Hi, our panel-builder customers keep asking for a 900 VA control transformer: 220 V, 60 Hz in, 110 V out, isolated, to feed contactors, relays and lamps. It's the open kind with no case, screwed to the back panel of an earthed cabinet. It runs all day in air up to 40 °C. At full load I want 105 to 115 V, and no more than 5% drop from no load, or contactors chatter. Input, output and earth must hold 2.5 kV from each other for one minute. The cabinet has the fuses, 6 A slow on the input and 10 A on the output.

It gets 150 x 140 mm of panel and may stand 130 mm off it, wires not counted. Keep it under 9 kg so one person can hang it. Cabinets travel with the panel upright, so allow for three times its weight along the panel. Most people use M6 screws and a 10 mm socket, 14.5 mm across; some use 1/4 inch screws. They want at least 140 mm of wire on each connection. One supply wire goes on an M5 stud and the other three are cut on site. Each wire has to take a 45 N pull for a minute.

We'll make 5,000 a year, at a factory cost under €65. We're a transformer winding shop with dies for the standard lamination sizes, and new tooling for this one has to stay under €20,000.

## Design

**What the numbers ask for**

900 VA at 110 V is 8.2 A out. With losses and magnetising current I allow 4.4 A in. The 5% drop sets the copper: resistance may waste about 45 W at full load. The upright panel sets the mechanical load. At about 8 kg, three times the weight is 8 x 9.81 x 3 = 235 N, so I use 240 N, acting along the panel about 60 mm out from it.

**Which core fits the space**

A toroid would be lighter, but it needs ring-winding machines and uses none of our dies. I stay with E and I laminations. They are scrapless: the I pieces fall out of the E windows, which helps the €65.

I choose the size with a 44.4 mm tongue: 133.2 x 111 mm, with windows 22.2 x 66.6 mm. The next size up, with a 50 mm tongue, is 150 x 125 mm. On the same 5 mm of foot clearance it uses all of the 150 and 130 mm limits and leaves nothing for tolerance. The next size down has windows 20 mm wide. The coil below builds up to 19.9 mm from the tongue, so it would have 0.1 mm left for bulge, even if a longer stack saved enough turns for the shorter window.

The stack is 68 mm of 0.35 mm M270-35A, 187 sheets. Net tongue area is 44.4 x 68 x 0.96 = 2,898 mm². With 205 primary turns, each turn carries 220 / 205 = 1.07 V, and the peak flux density is 1.07 / (4.44 x 60 x 0.002898) = 1.39 T. Iron loss is about 5.9 kg x 2.9 W/kg = 17 W.

**Two windings in 22.2 mm**

The primary is 1.29 mm wire in five layers and the secondary 107 turns of 1.9 mm wire in four. Current densities are 4.4 / 1.31 = 3.4 and 8.2 / 2.84 = 2.9 A/mm². Hot copper loss is about 18.5 W in each, 37 W in all, so the drop is 37 / 900 = 4%. The secondary gives 107 x 1.07 = 115 V open and about 110 V loaded.

The primary goes inside. The tube's outside corners have a 2 mm radius, which stretches the thin wire by 0.645 / 2.645 = 24%. The thick wire there would stretch 0.95 / 2.95 = 32%, too much for enamel that I want to keep under a quarter.

With 5% allowed for bulging layers, the wrapped coil leaves 2.3 mm to each outer leg. At 10% bulge, 1.5 mm is left.

**Insulation without a moulded bobbin**

A moulded bobbin winds quickly, but its mould would compete with the feet for the €20,000. I use a 1.2 mm tube of wound aramid paper with no flanges. Layer papers and filler strips hold the wire 3.5 mm back from each end. Between the windings lies 0.6 mm of aramid, and the path round its edge is 3.5 + 0.6 + 3.5 = 7.6 mm. Aramid papers suit a class 130 coil. Folded liners, 0.3 mm thick, cover the coil ends inside the windows.

The tube has 0.5 mm of play at each end of the stack. A tapered G10 wedge, 0.6 mm thick, is driven into each gap so that the coil can't rattle on its leg. Baked varnish fills what is left.

**Closing the core without making a shorted turn**

Interleaving the sheets through a finished coil gives a better magnetic joint, but it means handling 187 layers for each unit. I butt a finished E block against a finished I block and TIG-weld the two outer seams. The outer surface of the core links no net flux, so beads there close no turn. If the sunk 0.4 mm were all the throat, the 240 N load would put 240 x 33 / (2 x 0.4 x 68² / 6) = 13 MPa in them.

Four M5 screws squeeze the sheets. They pass through the steel with flux on both sides, so a screw touching metal at both ends would carry current. A shouldered fibre washer centres and insulates each head. Only the nut end touches metal.

**Feet that take the panel load**

Two identical angles of 2 mm DC01 come from one progressive die. They hold the core 5 mm off the panel. Each has two slots, 7 x 9 mm, for M6 or 1/4 inch; the four lie at 99.5 x 111 mm centres. The die wants one thickness and holes clear of the bend; the slots start 7.75 mm from it.

On an upright panel the load pulls the upper pair of screws with 240 x 60.5 / 99.5 = 146 N. With the screws at the slots' outer ends, and only 20 mm of flange working at each, the stress is 73 x 16.25 / (20 x 2² / 6) = 89 MPa, about two thirds of the 140 MPa at which DC01 may yield.

The feet are tacked to the core where its beads end. The beads join every sheet, so toothed washers, which the installer puts under the panel screws, earth the core without a separate wire.

**Wires that can be pulled**

The customers want wires, so each winding end is sleeved and soldered in a butt splice to a 14 AWG lead, rated 600 V and 150 °C so that it survives the varnish bake. There is no room for joints in the windows, so they sit at the two open ends of the coil, input on one and output on the other.

A pull must not reach the solder. Glass tape sticks each lead to a paper pad, and a tight glass band clamps all four. The gap under the band is about 3.5 mm and a sleeved joint is 4.8 mm thick, so the joint can't slip through.

**Bought parts and order of assembly**

Screws, nuts, washers, splices, sleeving, heat-shrink, leads, tapes, cable tie, marker and M5 ring are standard items, except that the lower screws are ordered cut to 77 mm.

1. Wind the tube, primary, barrier, secondary and cover, with their margins. Fit the pads.
2. Solder and sleeve the leads at the bench. Tape them down, fold on the liners, then wind the band and the outer wrap.
3. Bolt the E block. Tack the feet to the welded I block on a flat plate.
4. Push the E block through the coil and drive the wedges.
5. Press on the I block, weld both seams and fit the lower screws.
6. Dip and bake with the leads held up. Test, then fit the label, marker, ring and tie.

**Check against the brief**

- Output 105 to 115 V, drop under 5%: about 110 V and 4% by calculation; to be tested.
- Continuous duty at 40 °C: I estimate a 69 K winding rise; to be tested.
- 2.5 kV: to be tested. Two places need watching. The primary's start passes 2.4 mm from the core's face and depends on its 4 kV sleeving. The primary's joints lie over the secondary, with 0.8 mm of paper and their heat-shrink between.
- Fuses: the 2.1 mm² leads carry 8.2 A at 3.9 A/mm², and suit 10 A. Whether the 6 A slow fuse survives switching on is to be tested.
- Space: 133.2 x 124.3 mm on the panel and 116.2 mm high with the label; met.
- Mass under 9 kg: steel core 5.9, copper 1.5, feet 0.2, and the rest brings it to about 8 kg; met.
- Three times its weight: 89 MPa in the feet and 13 MPa in the beads; met by calculation.
- Panel screws: both sizes pass the slots. The 10 mm socket needs 7.25 mm beside the core screw's head. With a screw at the slot's inner end it has 14.25 - 6.4 = 7.85 mm; met. A slot 3.5 mm longer at that end would leave only 10.75 - 6.4 = 4.35 mm.
- Wire length: 156 mm on the shortest; met. The M5 ring is fitted on one supply lead; met.
- 45 N pull: to be tested on first samples. I haven't calculated the grip.
- 5,000 a year, €65 and €20,000: not costed. Scrapless laminations, the wound tube, one foot die and bought joints serve them.

I accept some trade-offs. The winding ends are bent tightly, which stretches their enamel 22 to 24%. The cable tie only keeps the output pair together for shipping, and the installer cuts it off. A failed unit is replaced whole.

design.py (build123d, millimetres) builds the pieces and their assembly, and ends with product, the parts list, where each made piece names the folder of its shop programs. Its other words: bodies: what moves as one, the first standing still; joins: how the copies of a body hold; order: each copy with the way it comes from, and how far; stands: false if it is held, hung or bolted down; mounted: what a wall, door or bench holds; in_place: wound, tied or threaded where it sits; yearly: how many are made in a year; spec: the ratings, loads, sizes and flows of such a product; turn: leaves its place by turning; tools: tool points with their payload; harnesses: wires and cables with their ends, holds and runs, cut to length.

FILE: design.py
"""Open core-and-coil control transformer: 900 VA, 220 V to 110 V, 60 Hz, class 130.
It goes in an earthed cabinet, behind a 6 A slow fuse, with a 10 A fuse on the secondary."""
from math import copysign, degrees, radians, sqrt, tan
from typing import NamedTuple

from build123d import *


# Core, to EI core 133: an E stack, legs down, welded to an I stack
TONGUE = 44.4
LEG = TONGUE / 2  # outer legs, yokes and the windows' width
CORE_W = 3 * TONGUE
WINDOW_H = 1.5 * TONGUE
STACK = 68  # gauged under pressure, to half a sheet
LAMINATION = 0.35
# Each stack of sheets is drawn solid, and the sunk weld bead as a flute in the sheets' outline
BEAD_R, BEAD_SINK = 8, 0.4
BEAD_PITCH = CORE_W + 2 * (BEAD_R - BEAD_SINK)  # between the two flutes' centres
CORE_Z = 5  # the feet hold the core off the panel
JOINT_Z = CORE_Z + LEG
CORE_TOP = JOINT_Z + WINDOW_H + LEG
HOLE_D = 6.5  # takes a fibre washer's shoulder, and leaves air round the M5 shank
HOLE_PITCH = CORE_W - LEG
LOWER_HOLE_Z = CORE_Z + LEG / 2
UPPER_HOLE_Z = CORE_TOP - LEG / 2

# Feet: four slots for M6 or 1/4 inch panel screws; toothed washers under those screws earth the feet.
# The feet's top corners are welded to the core, at the ends of its two beads: that bonds every sheet to earth
FOOT_T = 2
FOOT_R = 1.5
FOOT_H = 26
FOOT_W = 25.5
SLOT_L, SLOT_W = 9, 7
SLOT_X = 15.75  # from the core's face; a screw at the slot's inner end still leaves room for the socket

# Core screws: M5 slotted round head. A shouldered fibre washer centres and insulates the head's end, so that no current circles through them;
# a spring washer under the thin nut follows the fibre as it sets, and the varnish locks the nut
SCREW_D, SCREW_PITCH = 5, 0.8
LOWER_SCREW_L, UPPER_SCREW_L = 77, 75  # the lower ones are ordered cut to length: all tips and heads let a 10 mm socket down to the slots
HEAD_D, HEAD_H, HEAD_RIM = 9, 3.6, 0.8
DRIVE_W, DRIVE_DEPTH = 1.2, 2
NUT_AF, NUT_H = 8, 2.5
WASHER_D, WASHER_T = 10, 0.8
SHOULDER_D, SHOULDER_BORE, SHOULDER_L = 6.3, 5.1, 1.5
SPRING_BORE, SPRING_T = 5.3, 0.5  # DIN 137, pressed flat

# Coil, from the centre leg outward; its papers are aramid, for class 130
WINDOW_PLAY = 0.5  # at each end, so that the E and I stacks close on each other
LINER_T, LINER_R = 0.3, 0.4
WRAP_H = WINDOW_H - 2 * WINDOW_PLAY
COIL_H = WRAP_H - 2 * LINER_T
COIL_Z = JOINT_Z + WINDOW_H / 2  # its pieces are built about its middle
TUBE_PLAY, WEDGE_GAP = 0.45, 0.5  # a flangeless tube with the EI bobbin's bore: 0.9 over the tongue, 1 over the stack
WEDGE_T, WEDGE_W, WEDGE_L = 0.6, 40, 58  # thicker than its gap: the tube gives and the tongue's sheets close up
WEDGE_TIP, WEDGE_TAPER = 0.2, 20
TUBE_R, TUBE_T = 0.8, 1.2
BARRIER_T = 0.6
COVER_T = 0.3
PAD_T, PAD_W = 0.5, 38
COVER_H = COIL_H - 1
MARGIN = 3.5  # the wire stops this far short of the paper's edge
WINDING_H = COIL_H - 2 * MARGIN
LAYER_PAPER, WIRE_ENAMEL = 0.13, 0.08  # a paper between two layers, and what enamel adds to a wire's diameter
BULGE = 1.05  # layers don't lie dead flat on the coil's sides
EDGE_T, EDGE_STANDS = 0.4, 1.5  # a layer paper's free edge, thick with varnish, and its height over the filler
SLEEVE_WALL = 0.4  # glass sleeving on all four winding ends
FLAP_ROOT_X, FLAP_EDGE_X, FLAP_R = 47, 53.5, 17
ANCHOR_T, ANCHOR_W, ANCHOR_BOW = 0.2, 19, 6.9
WRAP_T, WRAP_BOW = 0.4, 8.2
CORNER_X = STACK / 2 + WEDGE_GAP - TUBE_R
CORNER_Y = TONGUE / 2 + TUBE_PLAY - TUBE_R


class Turn(NamedTuple):
    """One face of the coil in plan: its radius round the tube's corners, and how far it bows out at both noses."""
    r: float
    bow: float

    def grown(self, by, bow=0):
        return Turn(self.r + by, self.bow + bow)

    @property
    def nose_r(self):
        return self.r + (CORNER_Y**2 + self.bow**2) / (2 * self.bow)

    def x(self, y=0):
        sag = self.nose_r - sqrt(self.nose_r**2 - y**2) if self.bow else 0
        return CORNER_X + self.r + self.bow - sag


class Winding(NamedTuple):
    inner: Turn
    bow: float
    layers: int
    turns: int
    wire: float
    bend: float  # radius of its ends' middle line: over two diameters, so that the enamel stretches less than a quarter
    volts: float
    amps: float

    @property
    def build(self):
        return BULGE * (self.layers * (self.wire + WIRE_ENAMEL) + (self.layers - 1) * LAYER_PAPER)

    @property
    def sleeve_bore(self):
        return round(self.wire + WIRE_ENAMEL, 1)

    @property
    def sleeve_d(self):
        return self.sleeve_bore + 2 * SLEEVE_WALL

    def at(self, layer):
        """The face that lies over so many layers."""
        return self.inner.grown(self.build * layer / self.layers, self.bow * layer / self.layers)

    @property
    def outer(self):
        return self.at(self.layers)


HZ, VA = 60, 900
BORE = Turn(TUBE_R, 0)
# 1.07 V a turn and 1.39 T; the secondary gives 115 V open and 110 V at full load
PRIMARY = Winding(BORE.grown(TUBE_T), bow=1, layers=5, turns=205, wire=1.29, bend=3, volts=220, amps=4.4)  # 16 AWG
SECONDARY = Winding(PRIMARY.outer.grown(BARRIER_T), bow=1.5, layers=4, turns=107, wire=1.9, bend=4, volts=115, amps=8.2)
COVER = SECONDARY.outer.grown(COVER_T)
PAD = COVER.grown(PAD_T)
ANCHOR = Turn(COVER.r + LINER_T, ANCHOR_BOW)
WRAP = Turn(ANCHOR.r + ANCHOR_T, WRAP_BOW)
LINER_WEB_Y = CORNER_Y + COVER.r  # inside of the web
FLAP_ROOT_Y, FLAP_EDGE_Y = LINER_WEB_Y - LINER_R, CORNER_Y + BORE.r

# Winding ends and lead joints, in the pocket between pad and wrap at each nose
LEAD_WIRE = "AWG14 600 V XLPE black"  # tinned strands, UL style 3321 for 150 C: it goes through the varnish bake
LEAD_D, LEAD_Y = 3.5, 12
LEAD_GRIP = 3.3  # a lead as squeezed by its tape or the tie
LEAD_X = PAD.grown(LEAD_GRIP / 2).x(LEAD_Y)
LEAD_EASE = 6  # between joint sleeve and tape, where the lead comes down onto the pad
LEAD_TAPE_SPAN = 12
LEAD_ROOT_L = 19.6  # from the solder to the middle of the tape
TAIL_Y = LEAD_Y - 2 * SECONDARY.bend  # where an end drops into the pocket
TAIL_Z = COIL_H / 2 + 2.5  # where it crosses the paper edges
TAIL_PLAY, TAIL_ROOM = 0.2, 0.6  # beside a sleeved end, to the face that it rises along and in the margin
SPLICE_D, SPLICE_BORE, SPLICE_L = 4, 2.3, 15  # butt splice for the lead's 2.1 mm2
SPLICE_X, SPLICE_Z = (PAD.x(LEAD_Y) + WRAP.x(LEAD_Y)) / 2, -15  # its lower end
SOLDER_FILM = 0.05  # round a wire in its splice
SHRINK_WALL, SHRINK_LAP, SHRINK_CONE = 0.4, 5, 1  # heat-shrink over each splice, lapped onto sleeving and lead
SHRINK_TOP = SPLICE_Z + SPLICE_L + SHRINK_LAP
ANCHOR_Z = SHRINK_TOP + LEAD_EASE + ANCHOR_W / 2
TAIL_LOOP_Z = SPLICE_Z - SHRINK_LAP - 1
TAPE_T, TAPE_W, TAPE_RAMP = 0.2, 10, 45
TAPE_LEG = 8  # behind the wrap

LABEL_L, LABEL_W, LABEL_T = 102, 56, 0.2
TIE_W, TIE_T, TIE_HEAD = 2.5, 1, (4.6, 4.6, 3)
MARKER_D, MARKER_L, MARKER_GAP = 4.5, 13, 0.5
COLLAR_D, COLLAR_L = 5.5, 10
RING_D, RING_HOLE, RING_T, RING_REACH = 10, 5.3, 0.8, 9  # lug M5

# Flying leads
TIE_AT = Pos(-10, 75, 125) * Rot(0, -12, 0)
TERMINAL_AT = Vector(-64, 110, 73)
DRESS_STEP = 6  # between the points along which a lead is bent by hand
UNDER_TIE, OVER_TIE = ((TIE_AT * Pos(0, 0, side * LEAD_D / 2)).position for side in (-1, 1))


class Lead(NamedTuple):
    nose: int  # the primary's leads rise on the left, the secondary's on the right
    side: int  # front or back
    splice: str
    length: float  # from the middle of its tape to its free end
    way: list  # from the coil's top to its free end


# H is the primary and X the secondary, 1 a start and 2 a finish; both are wound the same way, so H1 and X1 are in phase. Each lead bears its name in print.
# The H leads are cut 200 long and the X leads 275, which leaves the installer over 150 of each
LEADS = {
    "H1": Lead(-1, -1, "Primary splice-1", 174, [
        (-55, -8, 111), (-51, 15, 124), (-49, 32, 126), (-49, 52, 121), (-52, 70, 110), (-55, 89, 88), (-55, 95, 73), (-55, 98, 62)]),
    "H2": Lead(-1, 1, "Primary splice-2", 168, [
        (-59, 20, 118), (-54, 44, 129), (-49, 60, 128), (-47, 78, 121), (-50, 92, 110), (-58, 104, 98), TERMINAL_AT + (0, 0, MARKER_GAP + MARKER_L), TERMINAL_AT]),
    "X1": Lead(1, 1, "Secondary splice-2", 250, [
        (58, 21, 115), (53, 33, 121), (44, 47, 124), (32, 60, 123), (14, 71, 123), UNDER_TIE,
        (-28, 75, 114), (-39, 75, 102), (-46, 75, 87), (-51, 75, 55), (-52, 75, 23)]),
    "X2": Lead(1, -1, "Secondary splice-1", 250, [
        (64, -5, 112), (71, 8, 118), (69, 24, 121), (53, 51, 118), (33, 69, 124), (11, 75, 129), OVER_TIE,
        (-28, 76, 119), (-42, 78, 104), (-52, 80, 81), (-54, 81, 68)]),
}

ON_BASE = (Align.CENTER, Align.CENTER, Align.MIN)
UNDER_BASE = (Align.CENTER, Align.CENTER, Align.MAX)


def make_e_stack():
    with BuildPart() as stack:
        with BuildSketch(Plane.YZ):
            Rectangle(CORE_W, WINDOW_H + LEG, align=(Align.CENTER, Align.MIN))
            with GridLocations(TONGUE + LEG, 0, 2, 1):
                Rectangle(LEG, WINDOW_H, align=(Align.CENTER, Align.MIN), mode=Mode.SUBTRACT)
            with Locations((0, UPPER_HOLE_Z - JOINT_Z)), GridLocations(HOLE_PITCH, 0, 2, 1):
                Circle(HOLE_D / 2, mode=Mode.SUBTRACT)
            with GridLocations(BEAD_PITCH, 0, 2, 1):
                Circle(BEAD_R, mode=Mode.SUBTRACT)
        extrude(amount=STACK / 2, both=True)
    return stack.part


def make_i_stack():
    with BuildPart() as stack:
        with BuildSketch(Plane.YZ):
            Rectangle(CORE_W, LEG)
            with GridLocations(HOLE_PITCH, 0, 2, 1):
                Circle(HOLE_D / 2, mode=Mode.SUBTRACT)
            with Locations((0, LEG / 2)), GridLocations(BEAD_PITCH, 0, 2, 1):
                Circle(BEAD_R, mode=Mode.SUBTRACT)
        extrude(amount=STACK / 2, both=True)
    return stack.part


def bent_strip(corners, t, r):
    """Section of a strip, t thick, round the middle line through corners; r is the inside radius of its bends."""
    with BuildSketch(mode=Mode.PRIVATE) as section:
        with BuildLine():
            FilletPolyline(*corners, radius=r + t / 2)
        trace(line_width=t)
    return section.sketch


def make_foot():
    with BuildPart() as foot:
        with BuildSketch(Plane.XZ):
            add(bent_strip([(FOOT_T / 2, FOOT_H), (FOOT_T / 2, FOOT_T / 2), (FOOT_W, FOOT_T / 2)], FOOT_T, FOOT_R))
        extrude(amount=CORE_W / 2, both=True)
        with BuildSketch():
            with Locations((SLOT_X, 0)), GridLocations(0, HOLE_PITCH, 1, 2):
                SlotOverall(SLOT_L, SLOT_W)
        extrude(amount=FOOT_T, mode=Mode.SUBTRACT)
        with BuildSketch(Plane.YZ):
            with Locations((0, LOWER_HOLE_Z)), GridLocations(HOLE_PITCH, 0, 2, 1):
                Circle(HOLE_D / 2)
        extrude(amount=FOOT_T, mode=Mode.SUBTRACT)
    return foot.part


def plan(turn):
    """All that lies inside a turn."""
    side = CORNER_Y + turn.r
    with BuildSketch(mode=Mode.PRIVATE) as inside:
        if turn.bow:
            knee_y = CORNER_Y * turn.nose_r / (turn.nose_r - turn.r)
            knee_x = turn.x(knee_y)
            with BuildLine():
                Line((0, side), (CORNER_X, side))
                RadiusArc((CORNER_X, side), (knee_x, knee_y), turn.r)
                RadiusArc((knee_x, knee_y), (knee_x, -knee_y), turn.nose_r)
                RadiusArc((knee_x, -knee_y), (CORNER_X, -side), turn.r)
                Line((CORNER_X, -side), (0, -side))
                mirror(about=Plane.YZ)
            make_face()
        else:
            RectangleRounded(2 * turn.x(), 2 * side, turn.r)
    return inside.sketch


def band(inner, outer):
    return plan(outer) - plan(inner)


def wound(inner, outer, height):
    with BuildPart(mode=Mode.PRIVATE) as ring:
        with BuildSketch():
            add(band(inner, outer))
        extrude(amount=height / 2, both=True)
    return ring.part


def make_winding_tube():
    return wound(BORE, PRIMARY.inner, COIL_H)


def make_barrier():
    return wound(PRIMARY.outer, SECONDARY.inner, COIL_H)


def make_coil_cover():
    return wound(SECONDARY.outer, COVER, COVER_H)


def make_lead_anchor():
    """Strain relief: a band of glass tape that clamps the four taped leads on their pads; the sleeved joints are too thick to pass under it."""
    return wound(ANCHOR, ANCHOR.grown(ANCHOR_T), ANCHOR_W)


def make_lead_tape():
    """Drawn down over a lead and stuck to the pad on both sides, so that the lead can't slip sideways out of the anchor's grip."""
    with BuildPart() as tape:
        with BuildSketch():
            for skin, mode in ((ANCHOR_T, Mode.ADD), (0, Mode.SUBTRACT)):
                with Locations((-PAD.nose_r - LEAD_GRIP / 2, 0)):
                    Circle(PAD.nose_r + skin, mode=mode)
                with Locations((-LEAD_GRIP / 2, 0)):
                    SlotCenterToCenter(LEAD_GRIP, LEAD_GRIP + 2 * skin, mode=mode)
            Rectangle(LEAD_TAPE_SPAN, LEAD_TAPE_SPAN, mode=Mode.INTERSECT)
        extrude(amount=ANCHOR_W / 2, both=True)
    return tape.part


def make_outer_wrap():
    return wound(WRAP, WRAP.grown(WRAP_T), WRAP_H)


def tail_roots(winding):
    """Where the start leaves the first layer and the finish the last; an odd number of layers finishes at the bottom."""
    clear = winding.sleeve_d / 2 + TAIL_PLAY
    return [Vector(winding.inner.x(TAIL_Y) + clear, TAIL_Y, WINDING_H / 2),
            Vector(winding.outer.x(LEAD_Y) - clear, -LEAD_Y, (-1) ** winding.layers * WINDING_H / 2)]


def tail_way(winding, root, end_z):
    """An end's way through the margin, over the paper edges and along the pocket; from the top it loops round to rise into its splice."""
    over = copysign(TAIL_Z, root.Z)
    drop_y, end = copysign(TAIL_Y, root.Y), Vector(SPLICE_X, copysign(LEAD_Y, root.Y), end_z)
    with BuildLine(mode=Mode.PRIVATE) as way:
        if root.Z < 0:
            FilletPolyline(root, (root.X, root.Y, over), (end.X, end.Y, over), end, radius=winding.bend)
        else:
            drop = FilletPolyline(root, (root.X, root.Y, over), (end.X, drop_y, over), (end.X, drop_y, TAIL_LOOP_Z), radius=winding.bend)
            loop = TangentArc(drop @ 1, (end.X, end.Y, TAIL_LOOP_Z), tangent=(0, 0, -1))
            Line(loop @ 1, end)
    return way.wire()


def winding_with_tails(winding):
    """The room that wire and layer papers fill, and the wire's two ends."""
    with BuildPart() as coil:
        add(wound(winding.inner, winding.outer, WINDING_H))
        for root in tail_roots(winding):
            with BuildSketch(Plane(root)):
                Circle(winding.wire / 2)
            sweep(path=tail_way(winding, root, SPLICE_Z + SPLICE_L / 2))
    return coil.part


def make_sleeving(winding, root):
    with BuildPart() as sleeving:
        with BuildSketch(Plane(root)):
            Circle(winding.sleeve_d / 2)
            Circle(winding.sleeve_bore / 2, mode=Mode.SUBTRACT)
        sweep(path=tail_way(winding, root, SPLICE_Z))
    return sleeving.part


def make_splice(winding):
    """Its lower half is squeezed shut on the stripped wire before it is soldered; the dent is left off"""
    with BuildPart() as splice:
        Cylinder(SPLICE_D / 2, SPLICE_L, align=ON_BASE)
        Hole(winding.wire / 2 + SOLDER_FILM)
        with Locations((0, 0, SPLICE_L)):
            Cylinder(SPLICE_BORE / 2, SPLICE_L / 2, align=UNDER_BASE, mode=Mode.SUBTRACT)
    return splice.part


def make_joint_sleeve(winding):
    """As shrunk onto the end's sleeving, the splice and the lead."""
    inside = [(winding.sleeve_d / 2, -SHRINK_LAP), (winding.sleeve_d / 2, -SHRINK_CONE), (SPLICE_D / 2, 0),
              (SPLICE_D / 2, SPLICE_L), (LEAD_D / 2, SPLICE_L + SHRINK_CONE), (LEAD_D / 2, SPLICE_L + SHRINK_LAP)]
    with BuildPart() as shrink:
        with BuildSketch(Plane.XZ):
            Polygon(*[(r + SHRINK_WALL, z) for r, z in inside], *reversed(inside), align=None)
        revolve(axis=Axis.Z)
    return shrink.part


def make_primary():
    return winding_with_tails(PRIMARY)


def make_secondary():
    return winding_with_tails(SECONDARY)


def margin(winding, up):
    """The edges of the layer papers, with the filler strip that is wound in between them. A bottom one (up = -1) is built turned over."""
    with BuildPart() as edge:
        with BuildSketch():
            add(band(winding.inner, winding.outer))
        extrude(amount=MARGIN - EDGE_STANDS)
        with BuildSketch():
            for layer in range(1, winding.layers):
                add(band(winding.at(layer).grown(-EDGE_T / 2), winding.at(layer).grown(EDGE_T / 2)))
        extrude(amount=MARGIN)
        for root in tail_roots(winding):
            if root.Z * up > 0:
                with Locations((root.X, up * root.Y)):
                    Cylinder(winding.sleeve_d / 2 + TAIL_ROOM, MARGIN, align=ON_BASE, mode=Mode.SUBTRACT)
    return edge.part


def make_primary_top_margin():
    return margin(PRIMARY, up=1)


def make_primary_bottom_margin():
    return margin(PRIMARY, up=-1)


def make_secondary_top_margin():
    return margin(SECONDARY, up=1)


def make_secondary_bottom_margin():
    return margin(SECONDARY, up=-1)


def make_lead_pad():
    """Lies on the cover's nose, under the two splices."""
    with BuildPart() as pad:
        with BuildSketch():
            with BuildLine():
                half = degrees(PAD_W / 2 / (COVER.nose_r + PAD_T / 2))
                CenterArc((COVER.x() - COVER.nose_r, 0), COVER.nose_r + PAD_T / 2, -half, 2 * half)
            trace(line_width=PAD_T)
        extrude(amount=COVER_H / 2, both=True)
    return pad.part


def make_window_liner():
    """A channel over the coil's side and both its ends, where it passes through a window."""
    web, end = LINER_WEB_Y + LINER_T / 2, (COIL_H + LINER_T) / 2
    with BuildPart() as liner:
        with BuildSketch(Plane.YZ):
            add(bent_strip([(FLAP_EDGE_Y, end), (web, end), (web, -end), (FLAP_EDGE_Y, -end)], LINER_T, LINER_R))
        extrude(amount=CORNER_X, both=True)
        with BuildSketch(Plane.XY.offset(end), Plane.XY.offset(-end)) as flaps:
            Polygon((FLAP_EDGE_X, FLAP_EDGE_Y), (FLAP_ROOT_X, FLAP_ROOT_Y), (-FLAP_ROOT_X, FLAP_ROOT_Y), (-FLAP_EDGE_X, FLAP_EDGE_Y), align=None)
            fillet(flaps.vertices().group_by(Axis.Y)[-1], FLAP_R)
        extrude(amount=LINER_T / 2, both=True)
    return liner.part


def make_anchor_tape():
    """Holds the secondary's start down: stuck on the paper edges, led over the sleeved wire and tucked behind the wrap."""
    off, ramp = (SECONDARY.sleeve_d + TAPE_T) / 2, radians(TAPE_RAMP)
    low, top = (COIL_H + TAPE_T) / 2, TAIL_Z + off
    brow = tail_roots(SECONDARY)[0].X + SECONDARY.bend - (SECONDARY.bend + off) * tan(ramp / 2)
    corners = [(BORE.x(), low), (brow - (top - low) / tan(ramp), low), (brow, top), (SPLICE_X + off, top), (SPLICE_X + off, top - TAPE_LEG)]
    with BuildPart() as tape:
        with BuildSketch(Plane.XZ):
            add(bent_strip(corners, TAPE_T, SECONDARY.bend + SECONDARY.sleeve_d / 2))
        extrude(amount=TAPE_W / 2, both=True)
    return tape.part


def wedge_section():
    """From heel to tip, which is tapered on both faces."""
    half = [(0, WEDGE_T / 2), (WEDGE_L - WEDGE_TAPER, WEDGE_T / 2), (WEDGE_L, WEDGE_TIP / 2)]
    return [(y, -z) for y, z in half] + half[::-1]


def make_wedge():
    with BuildPart() as wedge:
        with BuildSketch(Plane.YZ):
            Polygon(*wedge_section(), align=None)
        extrude(amount=WEDGE_W / 2, both=True)
    return wedge.part


def make_label():
    with BuildPart() as label:
        Box(LABEL_W, LABEL_L, LABEL_T, align=ON_BASE)
    return label.part


def make_screw(length):
    with BuildPart() as screw:
        with BuildSketch(Plane.XZ):
            with BuildLine():
                Polyline((0, HEAD_H), (0, -length), (SCREW_D / 2, -length), (SCREW_D / 2, 0), (HEAD_D / 2, 0), (HEAD_D / 2, HEAD_RIM))
                TangentArc((0, HEAD_H), (HEAD_D / 2, HEAD_RIM), tangent=(1, 0))
            make_face()
        revolve(axis=Axis.Z)
        with Locations((0, 0, HEAD_H)):
            Box(HEAD_D, DRIVE_W, DRIVE_DEPTH, align=UNDER_BASE, mode=Mode.SUBTRACT)
    return screw.part


def make_nut():
    with BuildPart() as nut:
        with BuildSketch():
            RegularPolygon(NUT_AF / 2, 6, major_radius=False)
            Circle(SCREW_D / 2, mode=Mode.SUBTRACT)
        extrude(amount=NUT_H)
    return nut.part


def make_fibre_washer():
    with BuildPart() as washer:
        Cylinder(WASHER_D / 2, WASHER_T, align=ON_BASE)
        Cylinder(SHOULDER_D / 2, SHOULDER_L, align=UNDER_BASE)
        Hole(SHOULDER_BORE / 2)
    return washer.part


def sleeve(outside, bore, length):
    with BuildPart() as ring:
        Cylinder(outside / 2, length, align=ON_BASE)
        Hole(bore / 2)
    return ring.part


def make_cable_tie():
    """Pulled tight round the two X leads, which lie one over the other; it rides on them and is fixed to nothing else."""
    with BuildPart() as tie:
        with BuildSketch(Plane.YZ):
            SlotCenterToCenter(LEAD_D, LEAD_GRIP + 2 * TIE_T, rotation=90)
            SlotCenterToCenter(LEAD_D, LEAD_GRIP, rotation=90, mode=Mode.SUBTRACT)
        extrude(amount=TIE_W / 2, both=True)
        with Locations((0, 0, LEAD_D + TIE_T / 2)):
            Box(*TIE_HEAD, align=ON_BASE)
    return tie.part


def make_ring_terminal():
    with BuildPart() as terminal:
        Cylinder(COLLAR_D / 2, COLLAR_L, align=UNDER_BASE)
        Hole(LEAD_D / 2, COLLAR_L / 2)
        with BuildSketch(Plane.XZ.shift_origin((0, 0, -COLLAR_L - RING_REACH))):
            Rectangle(LEAD_D, RING_REACH, align=(Align.CENTER, Align.MIN))
            Circle(RING_D / 2)
            Circle(RING_HOLE / 2, mode=Mode.SUBTRACT)
        extrude(amount=RING_T / 2, both=True)
    return terminal.part


def on_pad(lead):
    """A lead's place under the anchor, with x pointing away from its pad."""
    at = Vector(lead.nose * LEAD_X, lead.side * LEAD_Y, COIL_Z + ANCHOR_Z)
    return Plane(at, x_dir=at - (lead.nose * (PAD.x() - PAD.nose_r), 0, at.Z), z_dir=(0, 0, 1)).location


def on_screw_axis(side, x, z, turned=0):
    """A place on a core screw's axis, with z pointing away from the core."""
    return Pos(x, side * HOLE_PITCH / 2, z) * Rot(0, 90 if x > 0 else -90, 0) * Rot(0, 0, turned)


SIDES = (-1, 1)
SEATS = [(STACK / 2 + FOOT_T, LOWER_HOLE_Z), (STACK / 2, UPPER_HOLE_Z)]  # the faces that the screws clamp

if __name__ == "__main__":
    coil, about = Pos(0, 0, COIL_Z), Rot(0, 0, 180)
    both = [Location(), about]
    above, below = Pos(0, 0, WINDING_H / 2), Pos(0, 0, -WINDING_H / 2) * Rot(180, 0, 0)
    foot, wedge, pad, lead_tape, liner = make_foot(), make_wedge(), make_lead_pad(), make_lead_tape(), make_window_liner()
    lower_screw, upper_screw, nut = make_screw(LOWER_SCREW_L), make_screw(UPPER_SCREW_L), make_nut()
    washer, spring_washer = make_fibre_washer(), sleeve(WASHER_D, SPRING_BORE, SPRING_T)
    left_joints, right_joints = ([coil * Pos(nose * SPLICE_X, side * LEAD_Y, SPLICE_Z) for side in SIDES] for nose in SIDES)
    (start, finish), (secondary_start, secondary_finish) = tail_roots(PRIMARY), tail_roots(SECONDARY)
    assembly = Compound(children=[
        Pos(0, 0, JOINT_Z) * make_e_stack(),  # E stack-1
        Pos(0, 0, LOWER_HOLE_Z) * make_i_stack(),  # I stack-1
        *[turn * Pos(STACK / 2, 0, 0) * foot for turn in both],  # Foot
        coil * make_winding_tube(),  # Winding tube-1
        coil * about * make_primary(),  # Primary-1
        coil * about * above * make_primary_top_margin(),  # Primary top margin-1
        coil * about * below * make_primary_bottom_margin(),  # Primary bottom margin-1
        coil * about * make_sleeving(PRIMARY, start),  # Start sleeving-1
        coil * about * make_sleeving(PRIMARY, finish),  # Finish sleeving-1
        coil * make_barrier(),  # Barrier-1
        coil * make_secondary(),  # Secondary-1
        coil * above * make_secondary_top_margin(),  # Secondary top margin-1
        coil * below * make_secondary_bottom_margin(),  # Secondary bottom margin-1
        coil * make_sleeving(SECONDARY, secondary_start),  # Secondary start sleeving-1
        coil * make_sleeving(SECONDARY, secondary_finish),  # Secondary finish sleeving-1
        coil * make_coil_cover(),  # Coil cover-1
        *[coil * turn * pad for turn in both],  # Lead pad
        *[joint * make_splice(PRIMARY) for joint in left_joints],  # Primary splice
        *[joint * make_splice(SECONDARY) for joint in right_joints],  # Secondary splice
        *[joint * make_joint_sleeve(PRIMARY) for joint in left_joints],  # Primary joint sleeve
        *[joint * make_joint_sleeve(SECONDARY) for joint in right_joints],  # Secondary joint sleeve
        *[on_pad(lead) * lead_tape for lead in LEADS.values()],  # Lead tape
        coil * Pos(0, TAIL_Y, 0) * make_anchor_tape(),  # Anchor tape-1
        *[coil * turn * liner for turn in both],  # Window liner
        coil * Pos(0, 0, ANCHOR_Z) * make_lead_anchor(),  # Lead anchor-1
        coil * make_outer_wrap(),  # Outer wrap-1
        *[coil * turn * Pos((STACK + WEDGE_GAP) / 2, 0, -COIL_H / 2) * Plane.YZ.location * wedge for turn in both],  # Wedge
        *[on_screw_axis(side, x, z) * washer for x, z in SEATS for side in SIDES],  # Fibre washer
        *[on_screw_axis(side, SEATS[0][0] + WASHER_T, LOWER_HOLE_Z, side * 45) * lower_screw for side in SIDES],  # Lower screw
        *[on_screw_axis(side, SEATS[1][0] + WASHER_T, UPPER_HOLE_Z, side * 45) * upper_screw for side in SIDES],  # Upper screw
        *[on_screw_axis(side, -x, z) * spring_washer for x, z in SEATS for side in SIDES],  # Spring washer
        *[on_screw_axis(side, -x - SPRING_T, z) * nut for x, z in SEATS for side in SIDES],  # Nut
        Pos(0, 0, CORE_TOP) * make_label(),  # Label-1
        TIE_AT * make_cable_tie(),  # Cable tie-1
        Pos(TERMINAL_AT + (0, 0, MARKER_GAP)) * sleeve(MARKER_D, LEAD_D, MARKER_L),  # Marker sleeve-1
        Pos(TERMINAL_AT) * make_ring_terminal(),  # Ring terminal-1
    ])


def made(name, material, finish):
    return {name: {"folder": name.lower().replace(" ", "_"), "material": material, "finish": finish}}


def core_screw(length):
    return {"bought": f"slotted round head machine screw M{SCREW_D}x{length}", "material": "cold-heading steel C10C", "finish": ENAMEL,
            "threads": [{"male": True, "d": SCREW_D, "pitch": SCREW_PITCH, "from": [0, 0, 0], "to": [0, 0, -length]}]}


def sleeving(winding, finish):
    return {"bought": f"silicone-coated glass sleeving, bore {winding.sleeve_bore}, 4 kV", "material": "silicone", "finish": finish}


def wind_on(*copies):
    return [{"put": [copy], "in_place": "wound"} for copy in copies]


def thread_on(*copies):
    return {"put": list(copies), "in_place": "threaded"}


def put(name, numbers, way, travel):
    return {"put": [f"{name}-{n}" for n in numbers], "from": way, "travel": travel}


def bolt(screw, numbers):
    return [put("Fibre washer", numbers, RIGHT, 30), put(screw, (1, 2), RIGHT, 90), put("Spring washer", numbers, LEFT, 30), put("Nut", numbers, LEFT, 30)]


def harness(net, lead, tape):
    """A flying lead: soldered in its splice, gripped under the anchor, and free from there to the cabinet's terminal."""
    *bends, tip = map(Vector, lead.way)
    back = (bends[-1] - tip).normalized()
    with BuildLine():
        way = Spline((lead.nose * LEAD_X, lead.side * LEAD_Y, COIL_Z + WRAP_H / 2), *bends, tangents=[Vector(UP), -back], tangent_scalars=[1, 1])
    steps = round(way.length / DRESS_STEP)
    joint = {"on": lead.splice, "by": "solder", "at": [lead.nose * SPLICE_X, lead.side * LEAD_Y, COIL_Z + SPLICE_Z + SPLICE_L], "out": UP}
    end = {"by": "open", "at": list(tip), "out": list(back)}
    if tip == TERMINAL_AT:
        end |= {"by": "ring M5", "on": "Ring terminal-1", "drawn": "Ring terminal-1", "after": "Ring terminal-1", "fitted_in_place": True}
    return {"name": f"Lead {net}", "after": lead.splice, "ends": {"joint": joint, "end": end},
            "holds": {"anchor": {"by": tape, "at": list(on_pad(lead).position), "along": UP, "after": tape}},
            "runs": [["joint", LEAD_ROOT_L, "anchor"],
                     {"via": ["anchor", lead.length, *(list(way @ (k / steps)) for k in range(steps + 1)), "end"], "dressed": True}],
            "wires": [[net, "joint.1", "end.1", LEAD_WIRE, (PRIMARY if lead.nose < 0 else SECONDARY).amps]]}


UP, DOWN, RIGHT, LEFT = [0, 0, 1], [0, 0, -1], [1, 0, 0], [-1, 0, 0]
CORE_STEEL = "electrical steel M270-35A"
ENAMEL, BLACK, BROWN, PAPER_EDGE = "#222222 paint", "#262626 plastic", "#5e3a30 plastic", "#55524e plastic"
SPLICE = {"bought": f"butt splice 2.5 mm2, tinned copper, {SPLICE_BORE} x {SPLICE_D} x {SPLICE_L}", "material": "copper", "finish": "tin"}
SHRINK = {"bought": "heat-shrink sleeve 4.8/1.6 x 25, 600 V, 135 C", "material": "polyolefin", "finish": BLACK, "flexible": True}

product = {
    "name": "Control transformer 900 VA",
    "yearly": 5000,
    "pieces": {
        **made("E stack", CORE_STEEL, ENAMEL),
        **made("I stack", CORE_STEEL, ENAMEL),
        **made("Foot", "steel DC01", ENAMEL),
        **made("Winding tube", "insulation winding", PAPER_EDGE),
        **made("Primary", "copper winding", "copper"),
        **made("Primary top margin", "insulation winding", PAPER_EDGE),
        **made("Primary bottom margin", "insulation winding", PAPER_EDGE),
        **made("Barrier", "insulation winding", PAPER_EDGE),
        **made("Secondary", "copper winding", "copper"),
        **made("Secondary top margin", "insulation winding", PAPER_EDGE),
        **made("Secondary bottom margin", "insulation winding", PAPER_EDGE),
        **made("Coil cover", "insulation winding", PAPER_EDGE),
        **made("Lead pad", "aramid paper", PAPER_EDGE),
        **made("Window liner", "aramid paper", BLACK),
        **made("Lead anchor", "insulation winding", PAPER_EDGE),
        **made("Outer wrap", "insulation winding", BLACK),
        **made("Wedge", "G10 laminate", PAPER_EDGE),
        **made("Label", "polyester film", "#eeeccf plastic"),
        "Primary splice": SPLICE,
        "Secondary splice": SPLICE,
        "Primary joint sleeve": SHRINK,
        "Secondary joint sleeve": SHRINK,
        "Start sleeving": sleeving(PRIMARY, BROWN),
        "Finish sleeving": sleeving(PRIMARY, BROWN),
        "Secondary start sleeving": sleeving(SECONDARY, BLACK),
        "Secondary finish sleeving": sleeving(SECONDARY, BROWN),
        "Anchor tape": {"bought": f"black polyester electrical tape, {TAPE_W} wide, cut from the roll", "material": "polyester film", "finish": BLACK},
        "Lead tape": {"bought": f"glass cloth electrical tape, thermosetting adhesive, {ANCHOR_W} wide, cut from the roll", "material": "glass cloth", "finish": PAPER_EDGE},
        "Fibre washer": {"bought": f"fibre shoulder washer M5, {SHOULDER_BORE} x {WASHER_D} x {WASHER_T}, shoulder {SHOULDER_D} x {SHOULDER_L}", "material": "vulcanised fibre", "finish": BLACK},
        "Spring washer": {"bought": "DIN137 M5", "finish": ENAMEL},
        "Lower screw": core_screw(LOWER_SCREW_L),
        "Upper screw": core_screw(UPPER_SCREW_L),
        "Nut": {"bought": "ISO4035 M5", "finish": ENAMEL},
        "Cable tie": {"bought": "cable tie 2.5 x 100, trimmed", "material": "PA6", "finish": "#d9cf9f plastic"},
        "Marker sleeve": {"bought": "wire marker sleeve 3.5 x 13", "material": "PVC", "finish": "#e8dfb0 plastic"},
        "Ring terminal": {"bought": "insulated ring terminal 16-14 AWG, M5", "material": "copper", "finish": "#2f62b0 plastic"},
    },
    "bodies": {"frame": []},
    "joins": [
        ["I stack-1", "E stack-1", "weld"],  # TIG without filler, across the sheets on the two outside faces only
        *[[f"Foot-{n}", "I stack-1", "weld"] for n in (1, 2)],  # TIG tacks at each foot's two top corners, which the beads then run into
        *[[f"{name}{part}-1", f"{base}-1", "glue"] for name, base in (("Primary", "Winding tube"), ("Secondary", "Barrier")) for part in ("", " top margin", " bottom margin")],
        *[[name, "Primary-1", "glue"] for name in ("Start sleeving-1", "Finish sleeving-1", "Barrier-1")],
        *[[name, "Secondary-1", "glue"] for name in ("Secondary start sleeving-1", "Secondary finish sleeving-1", "Coil cover-1")],
        ["Anchor tape-1", "Winding tube-1", "glue"],
        *[[f"Lead tape-{n}", base, "glue"] for n, pad in ((1, 2), (2, 2), (3, 1), (4, 1)) for base in (f"Lead pad-{pad}", "Lead anchor-1")],
        ["Outer wrap-1", "Lead anchor-1", "glue"],
        *[[f"{name}-{n}", base, "glue"] for n in (1, 2) for name, base in (
            ("Lead pad", "Coil cover-1"), ("Window liner", "Coil cover-1"), ("Window liner", "Lead anchor-1"), ("Wedge", "Winding tube-1"), ("Wedge", "E stack-1"))],
        *[[f"{name} splice-{n}", f"{name}-1", "solder"] for name in ("Primary", "Secondary") for n in (1, 2)],
        ["Label-1", "E stack-1", "glue"],
    ],
    # Free ends are cut square for the installer to strip; H2 has its ring crimped on. The core is earthed through its feet, with no lead
    "harnesses": [harness(net, lead, f"Lead tape-{n}") for n, (net, lead) in enumerate(LEADS.items(), 1)],
    "order": [
        # Margins grow layer by layer with their winding. The wire ends are held aside while they are sleeved and wound past
        {"group": "coil", "steps": [
            {"put": ["Winding tube-1"]},
            *wind_on("Primary bottom margin-1", "Primary top margin-1", "Primary-1"),
            thread_on("Start sleeving-1", "Finish sleeving-1"),
            *wind_on("Barrier-1", "Secondary bottom margin-1", "Secondary top margin-1", "Secondary-1"),
            thread_on("Secondary start sleeving-1", "Secondary finish sleeving-1"),
            *wind_on("Coil cover-1"),
            put("Lead pad", (1,), DOWN, 70),
            {**put("Lead pad", (2,), LEFT, 10), "turn": {"at": [COVER.nose_r - COVER.x(), 0, COIL_Z], "axis": UP, "angle": 20}},
            put("Anchor tape", (1,), UP, 15),
            # The leads go on at the bench, when all winding is done: each joint is soldered and shrunk with its end lifted off the pad
            put("Primary splice", (1, 2), UP, 50),
            put("Secondary splice", (1, 2), UP, 50),
            thread_on("Primary joint sleeve-1", "Primary joint sleeve-2", "Secondary joint sleeve-1", "Secondary joint sleeve-2"),
            put("Lead tape", (1, 2), LEFT, 15),
            put("Lead tape", (3, 4), RIGHT, 15),
            put("Window liner", (1,), [0, 1, 0], 25),
            put("Window liner", (2,), [0, -1, 0], 25),
            *wind_on("Lead anchor-1", "Outer wrap-1"),
        ]},
        # The E sheets are squared on their leg ends and bolted tight before they meet the coil
        {"group": "E block", "steps": [{"put": ["E stack-1"]}, *bolt("Upper screw", (3, 4))]},
        # The I sheets come welded into a block. The feet are tacked on a flat plate, with pins through their holes and the I stack's
        {"group": "base", "steps": [{"put": ["I stack-1"]}, put("Foot", (1,), RIGHT, 40), put("Foot", (2,), LEFT, 40)]},
        {"put": ["@coil"]},
        {"put": ["@E block"], "from": UP, "travel": 75},  # the leads are bent outward, clear of it
        put("Wedge", (1, 2), DOWN, 65),
        {"put": ["@base"], "from": DOWN, "travel": 20},  # a fixture presses the butt faces shut for the two beads
        *bolt("Lower screw", (1, 2)),
        put("Label", (1,), UP, 20),  # this and all after it follow the dip and bake
        put("Marker sleeve", (1,), DOWN, 30),
        put("Ring terminal", (1,), DOWN, 20),
        {"put": ["Cable tie-1"], "in_place": "tied"},
    ],
    "stands": False,
    "mounted": ["Foot-1", "Foot-2"],
    "spec": {
        "volts": PRIMARY.volts, "amps": PRIMARY.amps, "watts": VA, "hz": HZ, "ka": 0.2, "watts_lost": 54, "cooling": "AN", "ip": 0, "grams": 8000,
        "mates": [["E stack-1", "EI core 133"], ["Winding tube-1", "EI bobbin 133", [0, 0, COIL_Z + COIL_H / 2], UP],
                  ["Foot-1", f"holes {HOLE_PITCH:.0f}"], ["Foot-2", f"holes {HOLE_PITCH:.0f}"], ["Ring terminal-1", "lug M5"]],
        "loads": [{"on": "E stack-1", "newtons": 240, "way": RIGHT}],  # hung on an upright panel, at three times its weight
        "swap": {"pull": UP, "grip": "E stack-1", "live": False, "tools": True},
    },
}
